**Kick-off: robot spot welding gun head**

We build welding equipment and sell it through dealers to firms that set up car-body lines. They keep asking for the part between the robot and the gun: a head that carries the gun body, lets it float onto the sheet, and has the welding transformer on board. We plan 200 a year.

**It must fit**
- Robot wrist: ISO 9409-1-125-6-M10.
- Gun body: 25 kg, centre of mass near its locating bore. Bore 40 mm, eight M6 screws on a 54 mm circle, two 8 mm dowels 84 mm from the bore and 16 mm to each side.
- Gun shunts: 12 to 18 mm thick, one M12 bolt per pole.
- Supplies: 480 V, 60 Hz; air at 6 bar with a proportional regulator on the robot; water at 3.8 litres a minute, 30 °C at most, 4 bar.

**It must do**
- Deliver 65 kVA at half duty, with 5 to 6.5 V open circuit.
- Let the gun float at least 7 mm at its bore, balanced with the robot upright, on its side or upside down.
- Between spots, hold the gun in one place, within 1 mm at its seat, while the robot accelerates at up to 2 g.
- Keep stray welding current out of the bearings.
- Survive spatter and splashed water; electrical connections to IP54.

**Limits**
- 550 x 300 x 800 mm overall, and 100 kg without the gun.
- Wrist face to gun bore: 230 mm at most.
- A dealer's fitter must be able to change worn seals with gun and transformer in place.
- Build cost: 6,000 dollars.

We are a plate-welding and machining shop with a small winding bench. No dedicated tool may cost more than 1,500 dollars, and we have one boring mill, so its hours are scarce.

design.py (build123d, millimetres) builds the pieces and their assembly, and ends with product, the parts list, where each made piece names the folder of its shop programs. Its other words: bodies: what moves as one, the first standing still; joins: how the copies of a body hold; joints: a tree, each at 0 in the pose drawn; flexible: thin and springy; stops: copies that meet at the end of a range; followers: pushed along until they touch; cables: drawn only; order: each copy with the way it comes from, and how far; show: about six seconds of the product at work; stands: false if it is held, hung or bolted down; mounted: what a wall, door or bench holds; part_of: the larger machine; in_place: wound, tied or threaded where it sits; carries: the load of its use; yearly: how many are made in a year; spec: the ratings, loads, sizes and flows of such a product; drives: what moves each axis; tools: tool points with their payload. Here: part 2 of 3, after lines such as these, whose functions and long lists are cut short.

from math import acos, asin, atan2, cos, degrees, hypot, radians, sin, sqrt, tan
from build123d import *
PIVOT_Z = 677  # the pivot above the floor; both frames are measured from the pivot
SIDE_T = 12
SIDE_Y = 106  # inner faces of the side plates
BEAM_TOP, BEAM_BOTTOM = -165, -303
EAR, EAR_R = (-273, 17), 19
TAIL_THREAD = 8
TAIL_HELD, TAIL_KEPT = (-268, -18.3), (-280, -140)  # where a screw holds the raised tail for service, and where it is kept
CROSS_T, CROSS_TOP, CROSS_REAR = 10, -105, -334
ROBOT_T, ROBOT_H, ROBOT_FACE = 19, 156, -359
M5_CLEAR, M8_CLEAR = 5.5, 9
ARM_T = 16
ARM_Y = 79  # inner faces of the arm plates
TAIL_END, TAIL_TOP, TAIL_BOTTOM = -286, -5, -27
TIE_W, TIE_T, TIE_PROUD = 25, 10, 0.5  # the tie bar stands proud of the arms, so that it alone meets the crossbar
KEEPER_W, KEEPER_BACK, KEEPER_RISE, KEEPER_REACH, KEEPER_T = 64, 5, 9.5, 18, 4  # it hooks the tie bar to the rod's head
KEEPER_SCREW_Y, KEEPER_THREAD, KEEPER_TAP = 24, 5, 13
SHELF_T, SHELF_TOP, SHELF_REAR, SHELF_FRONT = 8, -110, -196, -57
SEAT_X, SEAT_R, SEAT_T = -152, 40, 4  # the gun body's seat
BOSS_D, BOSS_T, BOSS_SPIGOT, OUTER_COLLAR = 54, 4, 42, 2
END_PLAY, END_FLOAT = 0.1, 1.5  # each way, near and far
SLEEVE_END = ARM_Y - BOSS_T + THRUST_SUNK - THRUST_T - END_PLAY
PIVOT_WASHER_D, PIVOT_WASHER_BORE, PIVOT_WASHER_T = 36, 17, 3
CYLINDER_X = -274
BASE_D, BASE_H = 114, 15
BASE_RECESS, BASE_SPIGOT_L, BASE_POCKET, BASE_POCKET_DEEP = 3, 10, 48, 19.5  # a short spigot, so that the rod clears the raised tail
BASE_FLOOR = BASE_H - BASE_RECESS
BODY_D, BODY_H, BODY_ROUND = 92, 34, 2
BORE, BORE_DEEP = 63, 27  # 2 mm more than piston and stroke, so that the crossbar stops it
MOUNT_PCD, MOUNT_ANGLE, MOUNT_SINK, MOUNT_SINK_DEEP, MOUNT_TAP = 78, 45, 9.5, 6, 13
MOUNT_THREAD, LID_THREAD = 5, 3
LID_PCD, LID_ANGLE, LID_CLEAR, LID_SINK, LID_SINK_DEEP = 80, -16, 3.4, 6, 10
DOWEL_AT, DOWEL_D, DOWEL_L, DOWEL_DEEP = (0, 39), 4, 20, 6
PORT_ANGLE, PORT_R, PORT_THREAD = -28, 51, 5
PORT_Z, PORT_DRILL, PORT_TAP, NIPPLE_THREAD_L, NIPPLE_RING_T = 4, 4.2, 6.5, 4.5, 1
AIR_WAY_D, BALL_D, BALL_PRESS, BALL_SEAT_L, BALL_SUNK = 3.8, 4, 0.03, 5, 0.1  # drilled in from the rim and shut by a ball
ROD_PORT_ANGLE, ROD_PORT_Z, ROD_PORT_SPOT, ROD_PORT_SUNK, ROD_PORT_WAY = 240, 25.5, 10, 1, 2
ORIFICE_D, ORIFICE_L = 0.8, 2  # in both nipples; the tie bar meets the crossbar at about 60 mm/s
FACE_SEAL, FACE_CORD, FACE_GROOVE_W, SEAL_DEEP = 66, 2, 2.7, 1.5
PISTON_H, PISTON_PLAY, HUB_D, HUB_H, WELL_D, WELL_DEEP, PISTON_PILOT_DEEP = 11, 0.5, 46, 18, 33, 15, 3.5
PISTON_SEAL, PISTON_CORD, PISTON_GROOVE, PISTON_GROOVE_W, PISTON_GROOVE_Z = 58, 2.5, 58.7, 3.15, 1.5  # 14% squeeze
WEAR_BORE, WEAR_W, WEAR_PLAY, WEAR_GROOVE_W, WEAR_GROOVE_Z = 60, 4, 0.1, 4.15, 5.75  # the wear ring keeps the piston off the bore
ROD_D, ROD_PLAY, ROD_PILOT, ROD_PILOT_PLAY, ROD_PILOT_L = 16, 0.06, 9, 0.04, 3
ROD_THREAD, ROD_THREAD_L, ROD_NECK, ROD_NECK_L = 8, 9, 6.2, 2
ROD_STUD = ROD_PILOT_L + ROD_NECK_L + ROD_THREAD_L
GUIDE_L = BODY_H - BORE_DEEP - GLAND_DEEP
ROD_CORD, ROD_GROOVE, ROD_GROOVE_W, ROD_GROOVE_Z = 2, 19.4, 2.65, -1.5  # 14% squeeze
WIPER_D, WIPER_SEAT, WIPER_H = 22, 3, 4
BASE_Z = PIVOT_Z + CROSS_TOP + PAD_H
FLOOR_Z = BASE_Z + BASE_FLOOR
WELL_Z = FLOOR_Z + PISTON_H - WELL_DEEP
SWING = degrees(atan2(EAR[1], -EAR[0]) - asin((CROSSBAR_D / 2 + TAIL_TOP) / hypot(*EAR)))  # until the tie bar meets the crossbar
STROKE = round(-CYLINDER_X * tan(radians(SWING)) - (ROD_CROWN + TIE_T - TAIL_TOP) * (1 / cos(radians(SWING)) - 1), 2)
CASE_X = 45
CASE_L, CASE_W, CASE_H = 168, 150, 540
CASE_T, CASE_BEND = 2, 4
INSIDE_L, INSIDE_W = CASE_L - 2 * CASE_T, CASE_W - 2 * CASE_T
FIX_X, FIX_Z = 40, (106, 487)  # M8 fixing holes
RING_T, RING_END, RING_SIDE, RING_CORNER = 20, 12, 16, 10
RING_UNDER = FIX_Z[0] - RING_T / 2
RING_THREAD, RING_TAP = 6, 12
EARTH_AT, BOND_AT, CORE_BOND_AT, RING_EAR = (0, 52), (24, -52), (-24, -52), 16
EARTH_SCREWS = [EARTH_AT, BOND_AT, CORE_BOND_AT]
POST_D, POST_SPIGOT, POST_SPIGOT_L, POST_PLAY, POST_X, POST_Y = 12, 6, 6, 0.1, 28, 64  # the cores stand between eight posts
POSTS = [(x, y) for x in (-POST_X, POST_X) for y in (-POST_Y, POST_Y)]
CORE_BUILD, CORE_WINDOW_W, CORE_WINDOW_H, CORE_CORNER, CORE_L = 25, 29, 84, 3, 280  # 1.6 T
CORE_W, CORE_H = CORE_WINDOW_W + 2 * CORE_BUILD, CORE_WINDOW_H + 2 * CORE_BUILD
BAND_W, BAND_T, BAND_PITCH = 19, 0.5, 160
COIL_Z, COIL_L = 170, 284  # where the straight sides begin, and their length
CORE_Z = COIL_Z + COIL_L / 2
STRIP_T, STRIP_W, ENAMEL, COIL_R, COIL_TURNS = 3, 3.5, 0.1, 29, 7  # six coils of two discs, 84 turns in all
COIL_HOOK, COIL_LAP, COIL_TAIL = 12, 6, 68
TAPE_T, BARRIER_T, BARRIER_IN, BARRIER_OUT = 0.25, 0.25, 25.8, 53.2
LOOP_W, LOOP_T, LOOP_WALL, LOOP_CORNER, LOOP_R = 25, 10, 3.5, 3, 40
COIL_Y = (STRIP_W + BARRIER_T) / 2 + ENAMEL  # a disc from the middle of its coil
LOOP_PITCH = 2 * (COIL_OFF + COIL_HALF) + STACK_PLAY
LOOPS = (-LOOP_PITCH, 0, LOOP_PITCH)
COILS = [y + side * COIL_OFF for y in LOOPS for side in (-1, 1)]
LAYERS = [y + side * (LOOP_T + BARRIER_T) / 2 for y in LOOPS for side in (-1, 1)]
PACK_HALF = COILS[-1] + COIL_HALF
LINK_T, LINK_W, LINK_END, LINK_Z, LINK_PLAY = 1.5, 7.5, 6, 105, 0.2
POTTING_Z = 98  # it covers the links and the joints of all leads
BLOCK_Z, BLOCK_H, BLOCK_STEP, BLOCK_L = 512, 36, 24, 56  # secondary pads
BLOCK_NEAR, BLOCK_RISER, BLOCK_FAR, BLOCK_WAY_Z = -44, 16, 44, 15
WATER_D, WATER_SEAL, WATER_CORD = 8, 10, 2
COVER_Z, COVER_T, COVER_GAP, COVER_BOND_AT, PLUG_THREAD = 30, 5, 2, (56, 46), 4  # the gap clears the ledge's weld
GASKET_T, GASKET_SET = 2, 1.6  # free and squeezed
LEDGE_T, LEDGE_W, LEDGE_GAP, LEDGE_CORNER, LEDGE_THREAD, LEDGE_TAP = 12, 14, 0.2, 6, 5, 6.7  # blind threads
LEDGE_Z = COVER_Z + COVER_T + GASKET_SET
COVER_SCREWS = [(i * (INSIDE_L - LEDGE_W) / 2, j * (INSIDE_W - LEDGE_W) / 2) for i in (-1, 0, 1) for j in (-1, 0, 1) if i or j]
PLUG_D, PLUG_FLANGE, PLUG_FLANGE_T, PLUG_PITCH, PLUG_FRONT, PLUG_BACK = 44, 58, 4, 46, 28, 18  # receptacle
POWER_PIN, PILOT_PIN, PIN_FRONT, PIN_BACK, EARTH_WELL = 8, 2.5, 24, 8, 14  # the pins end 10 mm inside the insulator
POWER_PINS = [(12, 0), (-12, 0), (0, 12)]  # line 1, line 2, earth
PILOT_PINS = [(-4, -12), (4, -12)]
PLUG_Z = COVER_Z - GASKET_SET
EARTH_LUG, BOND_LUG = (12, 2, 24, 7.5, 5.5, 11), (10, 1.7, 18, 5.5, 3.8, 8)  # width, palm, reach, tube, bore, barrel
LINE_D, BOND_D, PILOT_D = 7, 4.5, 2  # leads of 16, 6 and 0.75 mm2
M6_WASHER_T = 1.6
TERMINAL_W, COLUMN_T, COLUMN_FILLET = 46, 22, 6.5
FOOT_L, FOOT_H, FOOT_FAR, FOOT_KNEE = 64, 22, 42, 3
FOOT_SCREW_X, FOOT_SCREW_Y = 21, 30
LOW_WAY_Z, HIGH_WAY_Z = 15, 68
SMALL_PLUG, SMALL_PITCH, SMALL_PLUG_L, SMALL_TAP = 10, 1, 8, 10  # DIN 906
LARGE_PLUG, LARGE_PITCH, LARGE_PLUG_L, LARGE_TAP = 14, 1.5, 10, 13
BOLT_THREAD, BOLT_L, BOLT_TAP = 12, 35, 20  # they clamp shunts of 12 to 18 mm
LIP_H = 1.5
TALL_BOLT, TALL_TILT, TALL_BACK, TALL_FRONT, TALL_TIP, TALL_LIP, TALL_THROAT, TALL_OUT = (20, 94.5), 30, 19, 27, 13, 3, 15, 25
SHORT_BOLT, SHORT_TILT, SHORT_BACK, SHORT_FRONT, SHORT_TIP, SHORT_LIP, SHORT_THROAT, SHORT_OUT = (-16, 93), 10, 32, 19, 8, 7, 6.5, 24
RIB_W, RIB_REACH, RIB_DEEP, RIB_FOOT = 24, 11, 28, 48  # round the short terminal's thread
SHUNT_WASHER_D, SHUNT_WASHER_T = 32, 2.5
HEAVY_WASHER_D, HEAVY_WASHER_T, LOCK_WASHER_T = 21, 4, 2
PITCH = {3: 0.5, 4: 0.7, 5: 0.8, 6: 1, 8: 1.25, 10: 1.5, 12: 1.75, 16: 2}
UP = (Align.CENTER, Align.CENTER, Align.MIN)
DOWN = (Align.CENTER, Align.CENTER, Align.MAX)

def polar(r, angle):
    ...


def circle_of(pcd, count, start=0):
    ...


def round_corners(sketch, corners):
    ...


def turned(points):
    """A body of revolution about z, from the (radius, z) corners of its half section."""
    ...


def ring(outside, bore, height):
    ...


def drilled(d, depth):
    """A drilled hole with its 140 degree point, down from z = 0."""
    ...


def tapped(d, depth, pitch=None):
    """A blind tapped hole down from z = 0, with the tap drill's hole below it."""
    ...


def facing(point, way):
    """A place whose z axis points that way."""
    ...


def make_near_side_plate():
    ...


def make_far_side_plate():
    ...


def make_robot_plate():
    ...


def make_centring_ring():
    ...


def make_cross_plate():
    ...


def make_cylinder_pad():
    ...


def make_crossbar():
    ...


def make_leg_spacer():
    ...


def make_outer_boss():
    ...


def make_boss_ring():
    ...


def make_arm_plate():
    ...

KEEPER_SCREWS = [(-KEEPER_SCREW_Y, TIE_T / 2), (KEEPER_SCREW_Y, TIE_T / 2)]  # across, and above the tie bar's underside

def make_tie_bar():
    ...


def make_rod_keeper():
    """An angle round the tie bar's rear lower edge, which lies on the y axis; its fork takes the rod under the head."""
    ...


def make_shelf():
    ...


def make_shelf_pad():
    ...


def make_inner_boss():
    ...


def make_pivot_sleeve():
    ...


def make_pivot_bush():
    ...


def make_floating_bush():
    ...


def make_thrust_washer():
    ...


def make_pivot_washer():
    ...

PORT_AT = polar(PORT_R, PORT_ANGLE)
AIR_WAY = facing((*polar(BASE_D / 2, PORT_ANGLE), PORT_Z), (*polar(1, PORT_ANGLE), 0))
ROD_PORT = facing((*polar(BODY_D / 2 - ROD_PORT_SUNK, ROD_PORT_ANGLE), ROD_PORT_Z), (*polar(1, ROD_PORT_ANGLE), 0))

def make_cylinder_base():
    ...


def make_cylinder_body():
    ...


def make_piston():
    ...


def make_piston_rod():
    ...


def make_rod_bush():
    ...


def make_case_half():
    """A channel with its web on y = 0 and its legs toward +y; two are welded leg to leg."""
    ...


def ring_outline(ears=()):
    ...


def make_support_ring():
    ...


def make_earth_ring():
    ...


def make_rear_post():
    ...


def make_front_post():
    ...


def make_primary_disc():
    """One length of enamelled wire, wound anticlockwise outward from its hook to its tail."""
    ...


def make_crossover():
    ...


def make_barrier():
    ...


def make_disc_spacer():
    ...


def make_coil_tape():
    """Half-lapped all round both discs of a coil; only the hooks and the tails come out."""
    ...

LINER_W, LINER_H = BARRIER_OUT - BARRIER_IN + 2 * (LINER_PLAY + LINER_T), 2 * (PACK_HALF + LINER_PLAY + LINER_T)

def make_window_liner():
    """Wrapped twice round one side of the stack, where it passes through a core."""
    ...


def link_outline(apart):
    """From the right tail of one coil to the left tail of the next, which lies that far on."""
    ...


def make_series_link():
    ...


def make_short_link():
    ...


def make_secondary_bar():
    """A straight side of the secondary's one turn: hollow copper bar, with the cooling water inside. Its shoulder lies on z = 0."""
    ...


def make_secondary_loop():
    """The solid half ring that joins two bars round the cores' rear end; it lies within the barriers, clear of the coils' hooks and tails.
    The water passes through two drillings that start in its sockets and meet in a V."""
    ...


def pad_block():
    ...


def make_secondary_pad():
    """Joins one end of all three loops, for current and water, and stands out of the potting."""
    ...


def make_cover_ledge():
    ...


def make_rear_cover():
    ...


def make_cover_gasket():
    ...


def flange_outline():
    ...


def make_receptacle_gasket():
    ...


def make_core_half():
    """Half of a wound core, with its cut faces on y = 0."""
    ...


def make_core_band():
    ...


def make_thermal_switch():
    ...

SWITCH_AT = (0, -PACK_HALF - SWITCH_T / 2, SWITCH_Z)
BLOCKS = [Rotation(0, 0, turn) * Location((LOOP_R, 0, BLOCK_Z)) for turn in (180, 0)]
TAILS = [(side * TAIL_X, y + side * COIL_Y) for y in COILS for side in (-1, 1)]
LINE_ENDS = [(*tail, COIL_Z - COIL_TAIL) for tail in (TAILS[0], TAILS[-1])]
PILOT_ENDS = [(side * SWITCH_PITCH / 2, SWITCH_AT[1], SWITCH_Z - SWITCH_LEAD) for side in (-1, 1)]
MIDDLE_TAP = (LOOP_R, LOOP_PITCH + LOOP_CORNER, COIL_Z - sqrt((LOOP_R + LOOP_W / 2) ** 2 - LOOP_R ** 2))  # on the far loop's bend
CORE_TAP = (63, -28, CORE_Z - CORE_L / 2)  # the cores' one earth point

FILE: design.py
def make_potting():
    """The epoxy that fills the case round the cores and coils; its top is the brown end face."""
    band, block, switch = make_core_band(), pad_block(), make_thermal_switch()
    with BuildPart() as potting:
        with BuildSketch(Plane.XY.offset(POTTING_Z)):
            RectangleRounded(INSIDE_L, INSIDE_W, CASE_BEND)
        extrude(amount=CASE_H - POTTING_Z)
        for z, ears in zip(FIX_Z, (EARTH_SCREWS, ())):
            with BuildSketch(Plane.XY.offset(z)):  # the rings, with the film round them
                Rectangle(CASE_L, CASE_W)
                add(Face(ring_outline(ears).face().inner_wires()[0]), mode=Mode.SUBTRACT)
            extrude(amount=RING_T / 2, both=True, mode=Mode.SUBTRACT)
        with Locations(*[(x, y, FIX_Z[0]) for x, y in POSTS]):
            Cylinder(POST_D / 2, FIX_Z[1] - FIX_Z[0], align=UP, mode=Mode.SUBTRACT)
        with BuildSketch(Plane.XY.offset(CORE_Z)):
            RectangleRounded(2 * CORE_W, CORE_H, CORE_BUILD + CORE_CORNER)
        extrude(amount=CORE_L / 2, both=True, mode=Mode.SUBTRACT)
        with BuildSketch(Plane.XY.offset(CORE_Z)):
            with GridLocations(CORE_W, 0, 2, 1):
                RectangleRounded(LINER_W, LINER_H, CORE_CORNER)
        extrude(amount=COIL_L / 2, both=True, mode=Mode.SUBTRACT)
        with BuildSketch(Plane.XZ):  # the coil pack, with the resin between its layers
            with Locations((0, CORE_Z)):
                SlotCenterToCenter(COIL_L, 2 * BARRIER_OUT, rotation=90)
        extrude(amount=PACK_HALF, both=True, mode=Mode.SUBTRACT)
        with BuildSketch(Plane.XY.offset(BLOCK_Z)):
            with GridLocations(2 * LOOP_R, LOOP_PITCH, 2, len(LOOPS)):
                RectangleRounded(LOOP_W, LOOP_T, LOOP_CORNER)
        extrude(amount=COIL_Z + COIL_L - BLOCK_Z, mode=Mode.SUBTRACT)
        with BuildSketch(Plane.XY.offset(COIL_Z)):
            with Locations(*TAILS):
                Rectangle(STRIP_T, STRIP_W)
        extrude(amount=-COIL_TAIL, mode=Mode.SUBTRACT)
        with BuildSketch(Plane.XY.offset(LINK_Z)):
            for near, far in zip(COILS, COILS[1:]):
                with Locations((0, (near + far) / 2)):
                    add(Face(link_outline(far - near).face().outer_wire()))
        extrude(amount=LINK_T, mode=Mode.SUBTRACT)
        for ends, d in ((LINE_ENDS, LINE_D), (PILOT_ENDS, PILOT_D), ([MIDDLE_TAP, CORE_TAP], BOND_D)):
            with Locations(*ends):
                Cylinder(d / 2, CORE_Z - POTTING_Z, align=DOWN, mode=Mode.SUBTRACT)
        with Locations(*[(0, 0, CORE_Z + side * BAND_PITCH / 2) for side in (-1, 1)]):
            add(band, mode=Mode.SUBTRACT)
        with Locations(*BLOCKS):
            add(block, mode=Mode.SUBTRACT)
        with Locations(SWITCH_AT):
            add(switch, mode=Mode.SUBTRACT)
    return potting.part


def make_receptacle():
    """The flange's seat lies on z = 0; the plug comes from below."""
    with BuildPart() as shell:
        extrude(flange_outline(), amount=-PLUG_FLANGE_T)
        with Locations((0, 0, -PLUG_FRONT)):
            Cylinder(PLUG_D / 2, PLUG_FRONT + PLUG_BACK, align=UP)
            Cylinder(PLUG_D / 2 - 3, PLUG_FRONT - PLUG_FLANGE_T, align=UP, mode=Mode.SUBTRACT)
            with Locations((0, 3 - PLUG_D / 2)):
                Box(4, 4, PLUG_FRONT - PLUG_FLANGE_T, align=UP)  # the key
        for pins, d in ((POWER_PINS, POWER_PIN), (PILOT_PINS, PILOT_PIN)):
            with Locations(*pins):
                Hole(d / 2)
        with Locations((*POWER_PINS[2], PLUG_BACK)):
            Cylinder(EARTH_WELL / 2, PLUG_BACK - PIN_BACK, align=DOWN, mode=Mode.SUBTRACT)
    return shell.part


def contact(d):
    return turned([(0, -PIN_FRONT), (d / 4, -PIN_FRONT), (d / 2, d / 4 - PIN_FRONT), (d / 2, PIN_BACK), (0, PIN_BACK)])


def make_power_pin():
    return contact(POWER_PIN)


def make_pilot_pin():
    return contact(PILOT_PIN)


def lug(width, palm, reach, tube, bore, barrel):
    """The palm lies on z = 0; the wire leaves along +x."""
    with BuildPart() as terminal:
        with BuildSketch():
            SlotCenterPoint((reach / 4, 0), (0, 0), width)
            Circle(6.4 / 2, mode=Mode.SUBTRACT)
        extrude(amount=palm)
        with Locations(facing((reach, 0, tube / 2), (1, 0, 0))):
            Cylinder(tube / 2, barrel + 2, align=DOWN)
            Cylinder(bore / 2, barrel, align=DOWN, mode=Mode.SUBTRACT)
    return terminal.part


def make_earth_lug():
    return lug(*EARTH_LUG)


def make_bond_lug():
    return lug(*BOND_LUG)


# Terminals


def on_face(bolt, tilt, along, above=0):
    """A point of a terminal's side view, measured from its bolt along and above the slanted contact face."""
    c, s = cos(radians(tilt)), sin(radians(tilt))
    return bolt[0] + along * c + above * s, bolt[1] - along * s + above * c


def meets(a, b, x):
    """Where the line through a and b crosses x."""
    return x, a[1] + (b[1] - a[1]) * (x - a[0]) / (b[0] - a[0])


def side_view(head, throats):
    """Foot and column under a head whose corners run anticlockwise; throats are the head's fillets."""
    f, c = FOOT_L / 2, COLUMN_T / 2
    with BuildSketch() as view:
        Polygon((-f, 0), (f, 0), (f, FOOT_H), (c, FOOT_H), *head, (-c, FOOT_H), (-f, FOOT_H), align=None)
        round_corners(view, [((c, FOOT_H), COLUMN_FILLET), ((-c, FOOT_H), COLUMN_FILLET), *throats])
    return view.sketch


def tall_view():
    """The head as milled from the side, before the contact face is sunk behind its lip."""
    at = lambda along, above: on_face(TALL_BOLT, TALL_TILT, along, above)
    throat = meets(at(TALL_FRONT, -TALL_TIP), at(0, -TALL_TIP), COLUMN_T / 2)
    elbow = meets(at(-TALL_BACK, 0), at(-TALL_BACK, -1), -COLUMN_T / 2)
    return side_view([throat, at(TALL_FRONT, -TALL_TIP), at(TALL_FRONT, LIP_H), at(-TALL_BACK, LIP_H), elbow], [(throat, TALL_THROAT)])


def short_view(rib=False):
    at = lambda along, above: on_face(SHORT_BOLT, SHORT_TILT, along, above)
    tip, chin = at(-SHORT_BACK, LIP_H), at(-SHORT_BACK, -SHORT_TIP)
    head = [meets(tip, at(0, LIP_H), COLUMN_T / 2), tip, chin]
    if rib:
        throat, foot = at(-RIB_REACH, -SHORT_TIP), (-COLUMN_T / 2, RIB_FOOT)
        return side_view([*head, throat, at(-RIB_REACH, -RIB_DEEP), foot], [(throat, SHORT_THROAT), (foot, SHORT_THROAT)])
    throat = meets(chin, at(0, -SHORT_TIP), -COLUMN_T / 2)
    return side_view([*head, throat], [(throat, SHORT_THROAT)])


def foot_plan():
    f, c, near = FOOT_L / 2, COLUMN_T / 2, -TERMINAL_W / 2
    return [(-c, near), (c, near), (f, FOOT_KNEE), (f, FOOT_FAR), (-f, FOOT_FAR), (-f, FOOT_KNEE)]


def contact_face(bolt, tilt):
    return Location((bolt[0], 0, bolt[1]), (0, tilt, 0))


def terminal(views, bolt, tilt, face):
    """views: side views with their widths; face: from where to where the shunt lies."""
    near = -TERMINAL_W / 2
    with BuildPart() as block:
        for view, width in views:
            extrude(Plane.XZ * view, amount=width / 2, both=True)
        Box(FOOT_L, FOOT_FAR, FOOT_H, align=(Align.CENTER, Align.MIN, Align.MIN))
        with BuildSketch():
            Rectangle(FOOT_L, TERMINAL_W)
            Polygon(*foot_plan(), align=None, mode=Mode.SUBTRACT)
        extrude(amount=FOOT_H + COLUMN_FILLET, mode=Mode.SUBTRACT)
        with Locations(contact_face(bolt, tilt)):
            with Locations((sum(face) / 2, 0)):
                Box(face[1] - face[0], TERMINAL_W, 2 * LIP_H, align=UP, mode=Mode.SUBTRACT)
            add(tapped(BOLT_THREAD, BOLT_TAP), mode=Mode.SUBTRACT)
        with Locations((-FOOT_SCREW_X, FOOT_SCREW_Y), (FOOT_SCREW_X, FOOT_SCREW_Y)):
            Hole(M8_CLEAR / 2)
        # The water comes up between the screws, crosses to the column and rises to the hose port behind the large plug
        with Locations(facing((0, FOOT_SCREW_Y, 0), (0, 0, -1))):
            add(drilled(WATER_D - 1, LOW_WAY_Z), mode=Mode.SUBTRACT)
        with Locations(facing((0, near, LOW_WAY_Z), (0, -1, 0))):
            add(drilled(WATER_D, FOOT_SCREW_Y - near + WATER_D / 2), mode=Mode.SUBTRACT)
            add(tapped(SMALL_PLUG, SMALL_TAP, SMALL_PITCH), mode=Mode.SUBTRACT)
        with Locations(facing((0, 0, 0), (0, 0, -1))):
            add(drilled(WATER_D - 1, HIGH_WAY_Z), mode=Mode.SUBTRACT)
            add(tapped(SMALL_PLUG, SMALL_TAP, SMALL_PITCH), mode=Mode.SUBTRACT)
        with Locations(*[facing((0, side * near, HIGH_WAY_Z), (0, -side, 0)) for side in (-1, 1)]):
            Cylinder(WATER_D / 2, TERMINAL_W / 2, align=DOWN, mode=Mode.SUBTRACT)
            add(tapped(LARGE_PLUG, LARGE_TAP, LARGE_PITCH), mode=Mode.SUBTRACT)
    return block.part


TALL_FACE = (-TALL_BACK - 1, TALL_FRONT - TALL_LIP)
SHORT_FACE = (SHORT_LIP - SHORT_BACK, SHORT_FRONT)


def make_tall_terminal():
    return terminal([(tall_view(), TERMINAL_W)], TALL_BOLT, TALL_TILT, TALL_FACE)


def make_short_terminal():
    return terminal([(short_view(), TERMINAL_W), (short_view(rib=True), RIB_W)], SHORT_BOLT, SHORT_TILT, SHORT_FACE)


# Standard parts


def hexagon(flats, height, z=0):
    with BuildPart() as prism:
        with BuildSketch(Plane.XY.offset(z)):
            RegularPolygon(flats / 2, 6, major_radius=False)
        extrude(amount=height)
    return prism.part


def shank(d, length):
    c = min(0.6, 0.12 * d)
    return [(0, -length), (d / 2 - c, -length), (d / 2, c - length), (d / 2, 0)]


def cap_screw(d, length):
    head, key = {3: (5.5, 2.5), 4: (7, 3), 5: (8.5, 4), 6: (10, 5), 8: (13, 6), 16: (24, 14)}[d]
    with BuildPart() as screw:
        add(turned([*shank(d, length), (head / 2, 0), (head / 2, 0.9 * d), (head / 2 - 0.09 * d, d), (0, d)]))
        add(hexagon(key, 0.55 * d, 0.45 * d), mode=Mode.SUBTRACT)
    return screw.part


def headless(d, length, key, c):
    with BuildPart() as screw:
        add(turned([(0, -length), (d / 2 - c, -length), (d / 2, c - length), (d / 2, -c / 2), (d / 2 - c / 2, 0), (0, 0)]))
        add(hexagon(key, -min(length / 2, key)), mode=Mode.SUBTRACT)
    return screw.part


def chamfered_hexagon(flats, height):
    corner, c = flats / 2 / cos(radians(30)), flats / 16
    with BuildPart() as head:
        add(hexagon(flats, height))
        add(turned([(0, 0), (0.48 * flats, 0), (corner + c / 4, c), (corner + c / 4, height - c), (0.48 * flats, height), (0, height)]), mode=Mode.INTERSECT)
    return head.part


def lock_washer(outside, bore, t):
    with BuildPart() as washer:
        add(ring(outside, bore, t))
        with Locations(Location((outside / 2, 0, t / 2), (30, 0, 0))):
            Box(outside - bore + 1, 0.5, 4 * t, mode=Mode.SUBTRACT)
    return washer.part


def o_ring(bore, cord):
    with BuildPart() as seal:
        Torus((bore + cord) / 2, cord / 2)
    return seal.part


def make_pivot_screw():
    return cap_screw(16, 80)


def make_pivot_nut():
    with BuildPart() as nut:
        add(chamfered_hexagon(24, 14.8))
        with Locations((0, 0, 14.8)):
            Cylinder(11.3, 4.8, align=UP)
        fillet(nut.edges().group_by(Axis.Z)[-1], 1.7)
        Hole(16 / 2)
    return nut.part


def make_leg_screw():
    return cap_screw(8, 65)


def make_leg_washer():
    return ring(HEAVY_WASHER_D, 8.4, HEAVY_WASHER_T)


def make_lock_washer():
    return lock_washer(12.7, 8.1, LOCK_WASHER_T)


def make_foot_screw():
    return cap_screw(8, 40)


def make_tail_screw():
    return cap_screw(TAIL_THREAD, 40)


def make_shunt_bolt():
    with BuildPart() as bolt:
        add(turned([*shank(BOLT_THREAD, BOLT_L), (0, 0)]))
        add(chamfered_hexagon(18, 7.5))
    return bolt.part


def make_shunt_washer():
    return ring(SHUNT_WASHER_D, 13, SHUNT_WASHER_T)


def make_shunt_lock_washer():
    return lock_washer(21.1, 12.2, 2.5)


def make_small_plug():
    return headless(SMALL_PLUG, SMALL_PLUG_L, 5, 0.6)


def make_large_plug():
    return headless(LARGE_PLUG, LARGE_PLUG_L, 7, 0.9)


def make_water_seal():
    return o_ring(WATER_SEAL, WATER_CORD)


def make_cylinder_screw():
    return cap_screw(MOUNT_THREAD, 50)


def make_lid_screw():
    return cap_screw(LID_THREAD, 30)


def make_dowel():
    return turned([(0, 0), (DOWEL_D / 2 - 0.3, 0), (DOWEL_D / 2, 0.6), (DOWEL_D / 2, DOWEL_L - 0.6), (DOWEL_D / 2 - 0.3, DOWEL_L), (0, DOWEL_L)])


def make_face_seal():
    return o_ring(FACE_SEAL, FACE_CORD)


def make_piston_seal():
    return o_ring(PISTON_SEAL, PISTON_CORD)


def make_wear_ring():
    with BuildPart() as band:
        add(ring(BORE - WEAR_PLAY, WEAR_BORE, WEAR_W))
        with Locations(Location((BORE / 2, 0, WEAR_W / 2), (45, 0, 0))):
            Box(2 * (BORE - WEAR_BORE), 1.5, 3 * WEAR_W, mode=Mode.SUBTRACT)
    return band.part


def make_rod_seal():
    return o_ring(ROD_D, ROD_CORD)


def make_rod_wiper():
    lip, r = (ROD_D - ROD_PLAY) / 2 - 0.1, WIPER_D / 2
    return turned([(lip + 0.6, 0), (r, 0), (r, WIPER_SEAT), (lip + 1.2, WIPER_SEAT), (lip + 0.4, WIPER_H), (lip, WIPER_H), (lip + 0.6, WIPER_SEAT / 2)])


def make_ball_plug():
    with BuildPart() as ball:
        Sphere(BALL_D / 2)
    return ball.part


def make_keeper_screw():
    return cap_screw(KEEPER_THREAD, 16)


def make_nipple_ring():
    return ring(7.5, PORT_THREAD + 0.2, NIPPLE_RING_T)


def make_air_nipple():
    barbs = [point for z in (6.8, 10.5, 14.2) for point in ((1.9, z), (2.4, z))]
    with BuildPart() as nipple:
        add(turned([*shank(PORT_THREAD, NIPPLE_THREAD_L), (2, 4), *barbs, (1.9, 18), (0, 18)]))
        add(chamfered_hexagon(8, 4))
        Hole(ORIFICE_D / 2)
        with Locations((0, 0, ORIFICE_L - NIPPLE_THREAD_L)):
            Cylinder(2.5 / 2, 18 + NIPPLE_THREAD_L, align=UP, mode=Mode.SUBTRACT)
    return nipple.part


def make_earth_screw():
    return cap_screw(RING_THREAD, 10)


def make_small_lock_washer():
    return lock_washer(9.9, 6.1, M6_WASHER_T)


def make_cover_screw():
    return cap_screw(LEDGE_THREAD, 12)


def make_receptacle_screw():
    return cap_screw(PLUG_THREAD, 10)


def thread(d, start, end, pitch=None, male=False):
    return {"male": male, "d": d, "pitch": pitch or PITCH[d], "from": list(start), "to": list(end)}


if __name__ == "__main__":
    SIDES = (-1, 1)  # near, far
    frame = Location((0, 0, PIVOT_Z))
    case = Location((CASE_X, 0, 0))
    base = Location((CYLINDER_X, 0, BASE_Z))
    floor = Location((CYLINDER_X, 0, FLOOR_Z))
    cover = case * Location((0, 0, COVER_Z))
    blocks = [case * place for place in BLOCKS]
    feet = [block * Location((0, 0, BLOCK_H)) for block in blocks]
    faces = [feet[0] * contact_face(SHORT_BOLT, SHORT_TILT), feet[1] * contact_face(TALL_BOLT, TALL_TILT)]
    screw_feet = [foot * Location((side * FOOT_SCREW_X, FOOT_SCREW_Y, FOOT_H)) for foot in feet for side in SIDES]
    discs = [case * Location((0, y, COIL_Z), (0, 0, turn)) * Location((0, -COIL_Y, 0), (90, 0, 0)) for y in COILS for turn in (0, 180)]
    flip = Rotation(180, 0, 0)
    lugs = [*[case * Location((*at, RING_UNDER), (0, 0, turn)) * flip for at, turn in zip(EARTH_SCREWS, (-90, 90, 0))],
            cover * Location((*COVER_BOND_AT, COVER_T), (0, 0, 180))]
    on_lugs = [place * Location((0, 0, size[1])) for place, size in zip(lugs, (EARTH_LUG, BOND_LUG, BOND_LUG, BOND_LUG))]
    rings = [case * Location((0, 0, FIX_Z[0])), case * Location((0, 0, FIX_Z[1])) * flip]
    plug = case * Location((0, 0, PLUG_Z))
    gland = floor * Location((0, 0, BORE_DEEP))
    ports = [base * Location((*PORT_AT, BASE_H), (0, 0, PORT_ANGLE + 30)), floor * ROD_PORT]
    keeper = frame * Location((TAIL_END, 0, TAIL_TOP - TIE_T))
    wrist = frame * Plane((ROBOT_FACE, 0, BEAM_BOTTOM + ROBOT_H / 2), (0, -1, 0), (-1, 0, 0)).location

    def upright(x, y, z):
        """A flat piece stood up, its face toward the near side."""
        return Location((x, y, z), (90, 0, 0))

    def on_pivot(y, outward=True):
        """On the pivot's axis at -y and +y, with z away from the middle or toward it."""
        return [facing((0, side * y, PIVOT_Z), (0, side if outward else -side, 0)) for side in SIDES]

    def on_legs(y):
        return [facing((CASE_X + x, side * y, z), (0, side, 0)) for side in SIDES for x in (-FIX_X, FIX_X) for z in FIX_Z]

    def round_plug(z):
        return [plug * Location((x * PLUG_PITCH / 2, y * PLUG_PITCH / 2, z)) for x in SIDES for y in SIDES]

    def copies(places, piece):
        return [place * piece for place in places]

    outside = SIDE_Y + SIDE_T
    assembly = Compound(children=[
        frame * upright(0, -SIDE_Y, 0) * make_near_side_plate(),  # Near side plate-1
        frame * upright(0, outside, 0) * make_far_side_plate(),  # Far side plate-1
        wrist * Location((0, 0, -ROBOT_T)) * make_robot_plate(),  # Robot plate-1
        wrist * make_centring_ring(),  # Centring ring-1
        frame * Location((CYLINDER_X, 0, CROSS_TOP - CROSS_T)) * make_cross_plate(),  # Cross plate-1
        frame * Location((CYLINDER_X, 0, CROSS_TOP)) * make_cylinder_pad(),  # Cylinder pad-1
        frame * upright(EAR[0], 0, EAR[1]) * make_crossbar(),  # Crossbar-1
        *copies(on_legs(SIDE_Y), make_leg_spacer()),  # Leg spacer
        *copies(on_pivot(outside + OUTER_COLLAR, False), make_outer_boss()),  # Outer boss
        *copies(on_pivot(SIDE_Y, False) + on_pivot(ARM_Y + ARM_T), make_boss_ring()),  # Boss ring
        *copies([frame * upright(0, y, 0) for y in (-ARM_Y, ARM_Y + ARM_T)], make_arm_plate()),  # Arm plate
        frame * Location((TAIL_END + TIE_W / 2, 0, TAIL_TOP)) * make_tie_bar(),  # Tie bar-1
        keeper * make_rod_keeper(),  # Rod keeper-1
        *copies([keeper * facing((-KEEPER_BACK, y, z), (-1, 0, 0)) for y, z in KEEPER_SCREWS], make_keeper_screw()),  # Keeper screw
        frame * facing((TAIL_KEPT[0], -outside, TAIL_KEPT[1]), (0, -1, 0)) * make_tail_screw(),  # Tail screw-1
        frame * Location((SEAT_X, 0, SHELF_TOP - SHELF_T)) * make_shelf(),  # Shelf-1
        frame * Location((SEAT_X, 0, SHELF_TOP)) * make_shelf_pad(),  # Shelf pad-1
        *copies(on_pivot(ARM_Y - BOSS_T), make_inner_boss()),  # Inner boss
        on_pivot(ARM_Y + ARM_T + BOSS_T, False)[0] * make_pivot_bush(),  # Pivot bush-1
        on_pivot(ARM_Y + ARM_T + BOSS_T, False)[1] * make_floating_bush(),  # Floating bush-1
        *copies(on_pivot(SIDE_Y - BOSS_T), make_pivot_sleeve()),  # Pivot sleeve
        on_pivot(SLEEVE_END + END_PLAY)[0] * make_thrust_washer(),  # Thrust washer-1
        *copies(on_pivot(outside + OUTER_COLLAR) + on_pivot(SLEEVE_END, False), make_pivot_washer()),  # Pivot washer
        *copies(on_pivot(outside + OUTER_COLLAR + PIVOT_WASHER_T), make_pivot_screw()),  # Pivot screw
        *copies(on_pivot(SLEEVE_END - PIVOT_WASHER_T, False), make_pivot_nut()),  # Pivot nut
        base * make_cylinder_base(),  # Cylinder base-1
        floor * make_cylinder_body(),  # Cylinder body-1
        floor * make_piston(),  # Piston-1
        floor * Location((0, 0, PISTON_GROOVE_Z + PISTON_GROOVE_W / 2)) * make_piston_seal(),  # Piston seal-1
        floor * Location((0, 0, WEAR_GROOVE_Z + (WEAR_GROOVE_W - WEAR_W) / 2)) * make_wear_ring(),  # Wear ring-1
        Location((CYLINDER_X, 0, WELL_Z)) * make_piston_rod(),  # Piston rod-1
        gland * make_rod_bush(),  # Rod bush-1
        gland * Location((0, 0, ROD_GROOVE_Z + ROD_GROOVE_W / 2)) * make_rod_seal(),  # Rod seal-1
        gland * Location((0, 0, GUIDE_L - WIPER_SEAT)) * make_rod_wiper(),  # Rod wiper-1

        base * AIR_WAY * Location((0, 0, -BALL_SUNK - BALL_D / 2)) * make_ball_plug(),  # Ball plug-1
        floor * Location((0, 0, -SEAL_DEEP / 2)) * make_face_seal(),  # Face seal-1
        base * Location((*DOWEL_AT, (BASE_FLOOR - DOWEL_L) / 2)) * make_dowel(),  # Dowel-1
        *copies([floor * Location((*at, BODY_H - LID_SINK_DEEP)) for at in circle_of(LID_PCD, 4, LID_ANGLE)], make_lid_screw()),  # Lid screw
        *copies([floor * Location((*at, BODY_H - MOUNT_SINK_DEEP)) for at in circle_of(MOUNT_PCD, 4, MOUNT_ANGLE)], make_cylinder_screw()),  # Cylinder screw
        *copies(ports, make_nipple_ring()),  # Nipple ring
        *copies([port * Location((0, 0, NIPPLE_RING_T)) for port in ports], make_air_nipple()),  # Air nipple
        *copies([case * Rotation(0, 0, turn) * Location((0, -CASE_W / 2, 0)) for turn in (0, 180)], make_case_half()),  # Case half
        rings[0] * make_earth_ring(),  # Earth ring-1
        rings[1] * make_support_ring(),  # Support ring-1
        *copies([rings[0] * Location((*at, RING_T / 2)) for at in POSTS], make_rear_post()),  # Rear post
        *copies([rings[1] * Location((*at, RING_T / 2)) for at in POSTS], make_front_post()),  # Front post
        *copies(discs, make_primary_disc()),  # Primary disc
        *copies([case * upright(0, y, CORE_Z) for y in COILS], make_disc_spacer()),  # Disc spacer
        *copies([case * Location((0, y, COIL_Z - COIL_HOOK - STRIP_T / 2 - LINK_T)) for y in COILS], make_crossover()),  # Crossover
        *copies([case * upright(0, y, CORE_Z) for y in COILS], make_coil_tape()),  # Coil tape
        *copies([case * upright(0, y, CORE_Z) for y in LAYERS], make_barrier()),  # Barrier
        *copies([case * Location((0, y, LINK_Z)) for y in LOOPS], make_series_link()),  # Series link
        *copies([case * Location((0, side * LOOP_PITCH / 2, LINK_Z)) for side in SIDES], make_short_link()),  # Short link
        *copies([case * Location((side * CORE_W / 2, 0, CORE_Z)) for side in SIDES], make_window_liner()),  # Window liner
        *copies([case * upright(0, y, COIL_Z) for y in LOOPS], make_secondary_loop()),  # Secondary loop
        *copies([case * Location((side * LOOP_R, y, COIL_Z)) for y in LOOPS for side in SIDES], make_secondary_bar()),  # Secondary bar
        *copies(blocks, make_secondary_pad()),  # Secondary pad
        *copies([case * Location((side * CORE_W / 2, 0, CORE_Z), (0, 0, turn)) for turn in (180, 0) for side in SIDES], make_core_half()),  # Core half
        *copies([case * Location((0, 0, CORE_Z + side * BAND_PITCH / 2)) for side in SIDES], make_core_band()),  # Core band
        case * Location(SWITCH_AT) * make_thermal_switch(),  # Thermal switch-1
        case * make_potting(),  # Potting-1
        lugs[0] * make_earth_lug(),  # Earth lug-1
        *copies(lugs[1:], make_bond_lug()),  # Bond lug
        *copies(on_lugs, make_small_lock_washer()),  # Small lock washer
        *copies([place * Location((0, 0, M6_WASHER_T)) for place in on_lugs], make_earth_screw()),  # Earth screw
        case * Location((0, 0, LEDGE_Z)) * make_cover_ledge(),  # Cover ledge-1
        case * Location((0, 0, LEDGE_Z - GASKET_SET / 2)) * make_cover_gasket(),  # Cover gasket-1
        cover * make_rear_cover(),  # Rear cover-1
        *copies([cover * Location(at) * flip for at in COVER_SCREWS], make_cover_screw()),  # Cover screw
        plug * Location((0, 0, GASKET_SET / 2)) * make_receptacle_gasket(),  # Receptacle gasket-1
        plug * make_receptacle(),  # Receptacle-1
        *copies([plug * Location(at) for at in POWER_PINS], make_power_pin()),  # Power pin
        *copies([plug * Location(at) for at in PILOT_PINS], make_pilot_pin()),  # Pilot pin
        *copies([place * flip for place in round_plug(-PLUG_FLANGE_T)], make_receptacle_screw()),  # Receptacle screw
        *copies(on_legs(outside), make_leg_washer()),  # Leg washer
        *copies(on_legs(outside + HEAVY_WASHER_T) + screw_feet, make_lock_washer()),  # Lock washer
        *copies(on_legs(outside + HEAVY_WASHER_T + LOCK_WASHER_T), make_leg_screw()),  # Leg screw
        *copies([foot * Location((0, FOOT_SCREW_Y, -SEAL_DEEP / 2)) for foot in feet], make_water_seal()),  # Water seal
        feet[0] * make_short_terminal(),  # Short terminal-1
        feet[1] * make_tall_terminal(),  # Tall terminal-1
        *copies([block * upright(0, BLOCK_NEAR, BLOCK_WAY_Z) for block in blocks], make_small_plug()),  # Small plug
        *copies([foot * place for foot in feet for place in (upright(0, -TERMINAL_W / 2, LOW_WAY_Z), flip)], make_small_plug()),  # Small plug
        *copies([foot * upright(0, -TERMINAL_W / 2, HIGH_WAY_Z) for foot in feet], make_large_plug()),  # Large plug
        *copies([place * Location((0, 0, LOCK_WASHER_T)) for place in screw_feet], make_foot_screw()),  # Foot screw
        *copies(faces, make_shunt_washer()),  # Shunt washer
        *copies([face * Location((0, 0, SHUNT_WASHER_T)) for face in faces], make_shunt_lock_washer()),  # Shunt lock washer
        *copies([face * Location((0, 0, out), (0, 0, 30)) for face, out in zip(faces, (SHORT_OUT, TALL_OUT))], make_shunt_bolt()),  # Shunt bolt
    ])


def made(name, material, finish, **more):
    return {name: {"folder": name.lower().replace(" ", "_"), "material": material, "finish": finish, **more}}


def named(piece, *numbers):
    return [f"{piece}-{n}" for n in numbers]


def put(copies, way=None, travel=60):
    return {"put": [copies] if isinstance(copies, str) else copies, **({"from": list(way), "travel": travel} if way else {})}


def both_sides(piece, near, far, from_outside=True, travel=30):
    way = 1 if from_outside else -1
    return [put(named(piece, *near), (0, -way, 0), travel), put(named(piece, *far), (0, way, 0), travel)]


def coil(k):
    return {"group": f"coil {k}", "steps": [put(f"Primary disc-{2 * k - 1}"), put(f"Disc spacer-{k}", FAR), put(f"Primary disc-{2 * k}", FAR), put(f"Crossover-{k}", FAR),
                                            {"put": [f"Coil tape-{k}"], "in_place": "wound"}]}


def bars(k):
    return named("Secondary bar", 2 * k - 1, 2 * k)


def lead(d, finish, *points):
    """A lead through (point, heading) pairs of the transformer."""
    return {"d": d, "finish": finish, "through": [["outer frame", [CASE_X + x, y, z], list(way)] for (x, y, z), way in points]}


def out_of_potting(end):
    return (end, BELOW), ((*end[:2], POTTING_Z), BELOW)


def into_pin(pin):
    return ((*pin, PLUG_Z + PLUG_BACK), BELOW), ((*pin, PLUG_Z + PIN_BACK), BELOW)


def handed(side, points, mirror=False):
    """The same way for the other lead of a pair: turned about z, or mirrored."""
    other = 1 if mirror else side
    return [((side * x, other * y, z), (side * u, other * v, w)) for (x, y, z), (u, v, w) in points]


NEAR, FAR, ABOVE, BELOW, FRONT, REAR = (0, -1, 0), (0, 1, 0), (0, 0, 1), (0, 0, -1), (1, 0, 0), (-1, 0, 0)
STEEL, ORANGE = "mild steel S235", "#cf6f3a paint"
RECEPTACLE = "keyed power receptacle, IP67, 3 poles 600 V 150 A and 2 pilot contacts 5 A"
AIR_BAR = 6
PUSH = 1825  # newtons: 6 bar on the 63 mm piston gives 1870, less 45 for the seals
THREE, SIX, LINKS = range(1, 4), range(1, 7), ["Series link-1", "Short link-1", "Series link-2", "Short link-2", "Series link-3"]
# Service loops, so that the cover comes 100 mm out with its leads on
LINE_LOOP = [((-29, -46, 76), (0.95, -0.32, 0)), ((0, -51, 73.5), (1, 0, -0.1)), ((34, -46, 69), FRONT), ((57, -23, 68), FAR), ((34, 0, 68), REAR)]
EARTH_LOOP = [((0, 12, 91), NEAR), ((-28.5, -16.5, 87), (-1, 0, -0.15)), ((-57, 12, 79.5), (0, 1, -0.2)), ((-34, 35, 71), (1, 0, -0.2)), ((-16, 28, 69), (0.7, -0.7, 0))]
PILOT_LOOP = [((2, -34, 64), BELOW), ((14, -34, 52), FRONT), ((44, -34, 50), FRONT), ((55, -23, 50), FAR), ((44, -12, 51), REAR), ((12, -12, 54), REAR)]
CORE_BOND = [((49, -35, 82), (-0.9, -0.44, 0)), ((22, -43, 83), (-1, -0.3, 0.2))]
COVER_BOND = [((18, 44, 46), (-0.6, -0.2, 0.77)), ((5, 27, 62), (-0.4, -0.9, 0))]
rod_port_way = (*polar(1, ROD_PORT_ANGLE), 0)
bolt_ways = [(sin(radians(tilt)), 0, cos(radians(tilt))) for tilt in (-SHORT_TILT, TALL_TILT)]

product = {
    "name": "Robot spot welding gun head: equalizing carrier with transformer",
    "yearly": 200,
    "pieces": {
        **made("Near side plate", STEEL, ORANGE), **made("Far side plate", STEEL, ORANGE), **made("Robot plate", STEEL, ORANGE),
        **made("Cross plate", STEEL, ORANGE), **made("Cylinder pad", STEEL, ORANGE), **made("Crossbar", "structural steel S355", ORANGE),
        **made("Leg spacer", STEEL, ORANGE), **made("Outer boss", STEEL, ORANGE), **made("Boss ring", STEEL, ORANGE),
        **made("Arm plate", STEEL, ORANGE), **made("Tie bar", "wear steel 450 HB", ORANGE), **made("Shelf", STEEL, ORANGE),
        **made("Shelf pad", STEEL, ORANGE), **made("Inner boss", STEEL, ORANGE),
        **made("Centring ring", "steel C45", "blackened steel"), **made("Rod keeper", "steel C45", "blackened steel"),
        **made("Pivot bush", "phenolic laminate", "#5a4636 plastic"), **made("Floating bush", "phenolic laminate", "#5a4636 plastic"),
        **made("Thrust washer", "phenolic laminate", "#5a4636 plastic"),
        **made("Pivot sleeve", "case-hardening steel 16MnCr5", "steel"),
        **made("Pivot washer", "steel C45", "zinc steel"),
        **made("Cylinder base", "aluminium 6061-T6", "aluminium"),
        **made("Cylinder body", "aluminium 6061-T6", "#34353a anodised"),
        **made("Piston", "phenolic laminate", "#5a4636 plastic", threads=[thread(ROD_THREAD, (0, 0, PISTON_H - WELL_DEEP - PISTON_PILOT_DEEP), (0, 0, -HUB_H))]),
        **made("Piston rod", "steel C45", "chrome", threads=[thread(ROD_THREAD, (0, 0, ROD_THREAD_L - ROD_STUD), (0, 0, -ROD_STUD), male=True)]),
        **made("Rod bush", "phenolic laminate", "#5a4636 plastic"),  # with the piston, it insulates the rod from the cylinder
        **made("Case half", "steel DC01", "#55565a paint"),
        **made("Earth ring", STEEL, "#55565a paint"), **made("Cover ledge", STEEL, "#55565a paint"),
        **made("Rear cover", STEEL, "zinc steel"), **made("Support ring", STEEL, "zinc steel"),
        **made("Cover gasket", "rubber EPDM", "black rubber"), **made("Receptacle gasket", "rubber EPDM", "black rubber"),
        **made("Rear post", "phenolic laminate", "#5a4636 plastic"), **made("Front post", "phenolic laminate", "#5a4636 plastic"),
        **made("Primary disc", "copper", "copper"),  # rectangular winding wire, enamelled to class 200
        **made("Crossover", "copper", "copper"), **made("Series link", "copper", "copper"), **made("Short link", "copper", "copper"),
        **made("Secondary loop", "copper", "copper"),
        **made("Secondary pad", "copper", "copper"),
        **made("Short terminal", "copper", "#a8836f copper"), **made("Tall terminal", "copper", "#8a6c60 copper"),
        **made("Barrier", "card", "#d8c79a plastic"), **made("Disc spacer", "card", "#d8c79a plastic"),
        **made("Secondary bar", "copper", "copper"),  # drawn hollow conductor; oxygen-free like the loops, for brazing
        "Coil tape": {"bought": "glass-mica insulating tape 20 x 0.13, class F", "material": "glass-mica tape", "finish": "#c9b98f plastic", "grams": 22, "flexible": True},
        "Window liner": {"bought": "aramid insulating paper 0.25, class H, 284 wide", "material": "aramid paper", "finish": "#d8c79a plastic", "grams": 30, "flexible": True},
        "Core half": {"bought": "cut core half, grain-oriented steel, build 25, window 29 x 84, 280 long", "material": "grain-oriented electrical steel M130-30S",
                      "finish": "dark grey steel", "grams": 7700},
        "Core band": {"bought": "stainless core band 19 x 0.5", "material": "stainless steel 304", "finish": "stainless steel", "grams": 40, "flexible": True},
        "Potting": {"bought": "filled epoxy potting resin, class F", "material": "epoxy", "finish": "#b8936d plastic", "grams": 5050},
        "Thermal switch": {"bought": "bimetal thermal switch 130 C, opens when hot, 250 V 5 A, in a 4 kV insulating sleeve", "material": "steel", "finish": "zinc steel", "grams": 4},
        "Receptacle": {"bought": RECEPTACLE, "material": "PA6-GF30 V0", "finish": "black plastic", "grams": 62},
        "Power pin": {"bought": RECEPTACLE, "material": "copper", "finish": "silver", "grams": 14},
        "Pilot pin": {"bought": RECEPTACLE, "material": "brass", "finish": "silver", "grams": 1.3},
        "Earth lug": {"bought": "bare ring terminal 16 mm2, M6", "material": "copper", "finish": "tin", "grams": 4.9},
        "Bond lug": {"bought": "bare ring terminal 6 mm2, M6", "material": "copper", "finish": "tin", "grams": 2.1},
        "Earth screw": {"bought": "ISO4762 M6x10", "finish": "zinc steel"},
        "Small lock washer": {"bought": "spring lock washer M6, DIN 7980, square section, 6.1 x 9.9 x 1.6", "material": "zinc steel", "finish": "zinc steel", "grams": 0.5},
        "Cover screw": {"bought": "ISO4762 M5x12", "finish": "zinc steel"},  # 2 N m, which squeezes the gasket by a fifth
        "Receptacle screw": {"bought": "ISO4762 M4x10", "finish": "zinc steel"},
        "Pivot screw": {"bought": "ISO4762 M16x80", "finish": "#6d6c72 steel"},  # 110 N m, which the sleeve's shoulder bears
        "Pivot nut": {"bought": "ISO7040 M16", "finish": "#c9c49a zinc"},
        "Leg screw": {"bought": "ISO4762 M8x65", "finish": "zinc steel"},  # class 10.9 at 32 N m, on unpainted faces; a joint stays shut to 110 N m
        "Leg washer": {"bought": "heavy washer DIN 7349 M8, 8.4 x 21 x 4", "material": "steel", "finish": "zinc steel", "grams": 9},
        "Lock washer": {"bought": "spring lock washer M8, DIN 7980, square section, 8.1 x 12.7 x 2", "material": "zinc steel", "finish": "zinc steel", "grams": 1},
        "Foot screw": {"bought": "ISO4762 M8x40", "finish": "blackened steel"},
        "Tail screw": {"bought": "ISO4762 M8x40", "finish": "zinc steel"},  # it goes under the raised tail while the cylinder is out
        "Shunt bolt": {"bought": "ISO4017 M12x35", "finish": "zinc steel"},
        "Shunt washer": {"bought": "wide washer M12, NF E 25-514 L, 13 x 32 x 2.5", "material": "steel", "finish": "zinc steel", "grams": 13},
        "Shunt lock washer": {"bought": "spring lock washer M12, DIN 127 B, 12.2 x 21.1 x 2.5", "material": "zinc steel", "finish": "zinc steel", "grams": 4},
        # The terminals' plugs go in with thread sealant
        "Small plug": {"bought": "taper screw plug DIN906 M10x1, brass, hexagon socket 5", "material": "brass", "finish": "#6b6152 brass", "grams": 4,
                       "threads": [thread(SMALL_PLUG, (0, 0, 0), (0, 0, -SMALL_PLUG_L), SMALL_PITCH, True)]},
        "Large plug": {"bought": "taper screw plug DIN906 M14x1.5, brass, hexagon socket 7", "material": "brass", "finish": "#6b6152 brass", "grams": 10,
                       "threads": [thread(LARGE_PLUG, (0, 0, 0), (0, 0, -LARGE_PLUG_L), LARGE_PITCH, True)]},
        "Water seal": {"bought": "ORING 10x2", "material": "rubber EPDM"},
        "Face seal": {"bought": "ORING 66x2", "material": "rubber NBR"},
        "Piston seal": {"bought": "ORING 58x2.5", "material": "rubber NBR"},
        "Rod seal": {"bought": "ORING 16x2", "material": "rubber NBR"},
        "Rod wiper": {"bought": "metal-cased rod wiper 16 x 22 x 3/4, with a brass scraper edge for weld spatter", "material": "rubber NBR", "finish": "brass", "grams": 2},
        "Wear ring": {"bought": "split piston guide ring 63 x 60 x 4, bronze-filled PTFE", "material": "PTFE", "finish": "#6b5a45 plastic", "grams": 3, "flexible": True},
        "Ball plug": {"bought": "stainless steel ball 4, grade 100", "material": "stainless steel 420", "finish": "stainless steel", "grams": 0.26},
        # These screws and those through the rear cover go in with locking compound, and the rod with epoxy, which also seal their threads
        "Keeper screw": {"bought": "ISO4762 M5x16", "finish": "blackened steel"},
        "Cylinder screw": {"bought": "ISO4762 M5x50", "finish": "blackened steel"},
        "Lid screw": {"bought": "ISO4762 M3x30", "finish": "blackened steel"},
        "Dowel": {"bought": "ISO2338 4x20"},
        "Nipple ring": {"bought": "flat sealing ring DIN 7603 5 x 7.5 x 1, aluminium, for M5", "material": "aluminium", "finish": "aluminium", "grams": 0.1},
        "Air nipple": {"bought": "restrictor barb fitting M5, hose 4 mm, straight, orifice 0.8", "material": "brass", "finish": "#333335 brass", "grams": 3.4,
                       "threads": [thread(PORT_THREAD, (0, 0, 0), (0, 0, -NIPPLE_THREAD_L), male=True)]},
    },
    "bodies": {
        "outer frame": ["Near side plate-1", "Far side plate-1"],
        "inner frame": [*named("Arm plate", 1, 2), "Tie bar-1", "Shelf-1", "Shelf pad-1", *named("Inner boss", 1, 2), *named("Boss ring", 3, 4),
                        "Pivot bush-1", "Floating bush-1", "Thrust washer-1", "Rod keeper-1", *named("Keeper screw", 1, 2)],
        "piston": ["Piston-1", "Piston seal-1", "Wear ring-1", "Piston rod-1"],
    },
    "joins": [
        # MIG fillet welds, made in a jig
        *[[plate, piece, "weld"] for k, plate in enumerate(("Near side plate-1", "Far side plate-1")) for piece in (
            "Robot plate-1", "Cross plate-1", f"Outer boss-{k + 1}", f"Boss ring-{k + 1}", *named("Leg spacer", *range(4 * k + 1, 4 * k + 5)))],
        # The crossbar is pressed into its holes, and is welded only at its ends, outside, and ground flush: no weld lies where it bends
        *[[plate, "Crossbar-1", join] for plate in ("Near side plate-1", "Far side plate-1") for join in ("press", "weld")],
        ["Cross plate-1", "Cylinder pad-1", "weld"],
        ["Centring ring-1", "Robot plate-1", "press"],
        *[[f"Arm plate-{k}", piece, "weld"] for k in (1, 2) for piece in ("Tie bar-1", "Shelf-1", f"Inner boss-{k}", f"Boss ring-{k + 2}")],
        ["Shelf-1", "Shelf pad-1", "weld"],
        ["Case half-1", "Case half-2", "weld"],  # TIG seams, ground flush
        *[[half, piece, "weld"] for half in named("Case half", 1, 2) for piece in ("Earth ring-1", "Cover ledge-1")],  # TIG; the ledge all round, watertight
        ["Pivot bush-1", "Inner boss-1", "glue"], ["Floating bush-1", "Inner boss-2", "glue"],  # epoxy
        ["Rod bush-1", "Cylinder body-1", "glue"],  # epoxy, airtight
        ["Rod wiper-1", "Rod bush-1", "press"], ["Ball plug-1", "Cylinder base-1", "press"],
        ["Dowel-1", "Cylinder base-1", "press"],  # and captive between two blind holes
        *[[f"Shunt lock washer-{k}", f"Shunt washer-{k}", "rests"] for k in (1, 2)],
        *[[f"Small plug-{k}", f"Secondary pad-{k}", "solder"] for k in (1, 2)],
        *[[bar, pad, "solder"] for k in THREE for bar, pad in zip(bars(k), named("Secondary pad", 1, 2))],
        # Each loop is brazed to its bars first, on a flat jig; the seams are dressed flush, and the turn is flushed out and leak tested at 6 bar
        *[[bar, f"Secondary loop-{k}", "solder"] for k in THREE for bar in bars(k)],
        *[[disc, f"Crossover-{k}", "solder"] for k in SIX for disc in named("Primary disc", 2 * k - 1, 2 * k)],
        *[[disc, strap, "solder"] for k, strap in enumerate(LINKS, 1) for disc in named("Primary disc", 2 * k, 2 * k + 1)],
        *[[disc, f"{piece}-{k}", "glue"] for k in SIX for disc in named("Primary disc", 2 * k - 1, 2 * k) for piece in ("Disc spacer", "Coil tape")],
        *[[f"Barrier-{k}", piece, "glue"] for k in SIX for piece in (f"Coil tape-{k}", f"Secondary loop-{(k + 1) // 2}", *bars((k + 1) // 2))],
        ["Thermal switch-1", "Coil tape-1", "glue"],
        *[[f"{post}-{k}", holder, "glue"] for post, holder in (("Rear post", "Earth ring-1"), ("Front post", "Support ring-1")) for k in (1, 2, 3, 4)],
        *[["Potting-1", piece, "glue"] for piece in (*named("Case half", 1, 2), "Earth ring-1", "Support ring-1", *named("Core half", 1, 2, 3, 4), *named("Core band", 1, 2),
                                                     *named("Secondary pad", 1, 2), *named("Coil tape", 1, 6), *named("Window liner", 1, 2))],
    ],
    "joints": [
        {"name": "equalizer", "type": "slide", "on": "outer frame", "moves": "piston", "at": [CYLINDER_X, 0, FLOOR_Z], "axis": [0, 0, 1], "range": [0, STROKE]},
        {"name": "pivot", "type": "hinge", "on": "outer frame", "moves": "inner frame", "at": [0, 0, PIVOT_Z], "axis": [0, 1, 0], "range": [0, round(SWING, 2)]},
    ],
    "followers": [{"joint": "pivot", "between": ["Tie bar-1", "Piston rod-1"], "toward": -1}],  # the crown pushes it up, and the head pulls it back by the keeper
    "stops": [{"joint": "equalizer", "at": 0, "between": ["Piston-1", "Cylinder base-1"]},
              {"joint": "pivot", "at": round(SWING, 2), "between": ["Tie bar-1", "Crossbar-1"]}],
    "drives": [{"joint": "equalizer", "by": ["Cylinder body-1", "Piston-1"], "rated": PUSH, "peak": PUSH, "speed": 60, "brake": False}],
    "tools": [{"on": "Shelf pad-1", "at": [SEAT_X, 0, PIVOT_Z + SHELF_TOP + SEAT_T], "payload_kg": 25}],
    # Supply: 480 V 60 Hz, 135 A at half duty, from the weld timer's thyristors, 125 A breaker and 30 mA earth-fault relay; its stop button cuts it
    #   line 1 and line 2: power pins 1 and 2, two 16 mm2 silicone leads, to the first and last disc
    #   earth: power pin 3, a 16 mm2 lead to its own screw in the earth ring, which is welded to the case
    #   bonds: 6 mm2 leads from power pin 3 to the cover, and from the secondary's middle and the cores to the ring
    # Pilot: 24 V, 0.1 A, from the timer's inhibit input, through the pilot pins and two 0.75 mm2 leads to the thermal switch
    # Secondary: 5.7 V, 11.4 kA, from three loops in parallel through the pads to the two terminals
    # Water: 3.8 litres a minute carry off 3.3 kW and warm by 13 C; the hottest disc reaches about 110 C
    # Air: two hoses from the valves and the proportional regulator on the robot; the stop button vents both
    #   lock: 6 bar under the piston, the rod side vented
    #   float: 2 bar on the rod side; under the piston 2.4 bar upright, 1.9 on its side, 1.3 turned over, set for each spot, which cancels the gun's 47 N m
    # The leads are brazed to tails and loop within the potting, and crimped in pins and lugs
    "cables": [
        *[lead(LINE_D, "black rubber", *out_of_potting(end), *handed(side, LINE_LOOP), *into_pin(pin)) for side, end, pin in zip((1, -1), LINE_ENDS, POWER_PINS)],
        lead(LINE_D, "green rubber", ((EARTH_AT[0], EARTH_AT[1] - EARTH_LUG[2], RING_UNDER - EARTH_LUG[3] / 2), NEAR), *EARTH_LOOP, *into_pin(POWER_PINS[2])),
        lead(BOND_D, "green rubber", *out_of_potting(MIDDLE_TAP), ((LOOP_R, 14.5, 82), NEAR), ((BOND_AT[0], BOND_AT[1] + BOND_LUG[2], RING_UNDER - BOND_LUG[3] / 2), NEAR)),
        lead(BOND_D, "green rubber", *out_of_potting(CORE_TAP), *CORE_BOND, ((CORE_BOND_AT[0] + BOND_LUG[2], CORE_BOND_AT[1], RING_UNDER - BOND_LUG[3] / 2), REAR)),
        lead(BOND_D, "green rubber", ((COVER_BOND_AT[0] - BOND_LUG[2], COVER_BOND_AT[1], COVER_Z + COVER_T + BOND_LUG[3] / 2), REAR), *COVER_BOND, *into_pin(POWER_PINS[2])),
        *[lead(PILOT_D, "white rubber", *out_of_potting(end), *handed(side, PILOT_LOOP, mirror=True), *into_pin(pin)) for side, end, pin in zip((-1, 1), PILOT_ENDS, PILOT_PINS)],
    ],
    "order": [
        put("Cross plate-1"), put("Cylinder pad-1", ABOVE), put("Far side plate-1", FAR), put("Robot plate-1", NEAR),
        put("Crossbar-1", NEAR), put("Near side plate-1", NEAR),
        *both_sides("Outer boss", [1], [2]), *both_sides("Boss ring", [1], [2], False), *both_sides("Leg spacer", [1, 2, 3, 4], [5, 6, 7, 8], False),
        put("Centring ring-1", REAR),
        {"group": "inner frame", "steps": [
            put("Shelf-1"), put("Shelf pad-1", ABOVE), put("Arm plate-2", FAR), put("Tie bar-1", NEAR), put("Arm plate-1", NEAR),
            *both_sides("Inner boss", [1], [2], False), *both_sides("Boss ring", [3], [4]), put("Pivot bush-1", NEAR), put("Floating bush-1", FAR)]},
        {"group": "piston", "steps": [put("Piston-1"), put("Piston rod-1", ABOVE), put("Piston seal-1", BELOW), {"put": ["Wear ring-1"], "in_place": "opened"}]},
        {"group": "gland", "steps": [put("Rod bush-1"), put("Rod seal-1", ABOVE), put("Rod wiper-1", ABOVE)]},
        {"group": "lid", "steps": [put("Cylinder body-1"), put("@gland", BELOW), put("Nipple ring-2", rod_port_way), put("Air nipple-2", rod_port_way), put("@piston", BELOW, 90)]},
        {"group": "cylinder", "steps": [
            put("Cylinder base-1"), put("Ball plug-1", (*polar(1, PORT_ANGLE), 0)), put("Dowel-1", ABOVE), put("Nipple ring-1", ABOVE), put("Air nipple-1", ABOVE),
            put("Face seal-1", ABOVE), put("@lid", ABOVE), put(named("Lid screw", 1, 2, 3, 4), ABOVE)]},
        {"put": ["@cylinder"], "path": [[0, 0, BASE_SPIGOT_L + 1], [-150, 0, 0]]},  # it comes out the same way with the keeper off and the inner frame swung up
        put(named("Cylinder screw", 1, 2, 3, 4), ABOVE, 80),
        {"put": ["@inner frame"], "path": [[0, 0, 2], [350, 0, 0]]},
        *both_sides("Pivot sleeve", [1], [2], False, 50), put("Thrust washer-1", FAR, 30),
        *both_sides("Pivot washer", [1], [2]), *both_sides("Pivot screw", [1], [2], travel=80),
        *both_sides("Pivot washer", [3], [4], False, 40), *both_sides("Pivot nut", [1], [2], False),
        put("Rod keeper-1", REAR), put(named("Keeper screw", 1, 2), REAR), put("Tail screw-1", NEAR),
        *[coil(k) for k in SIX],
        *[{"group": f"turn {k}", "steps": [put(f"Secondary loop-{k}"), put(bars(k), ABOVE)]} for k in THREE],
        {"group": "secondary", "steps": [
            put("@turn 1"), put("Secondary pad-1", ABOVE), put("Secondary pad-2", ABOVE), put("@turn 2", BELOW), put("@turn 3", BELOW),
            put("Small plug-1", FAR), put("Small plug-2", NEAR)]},
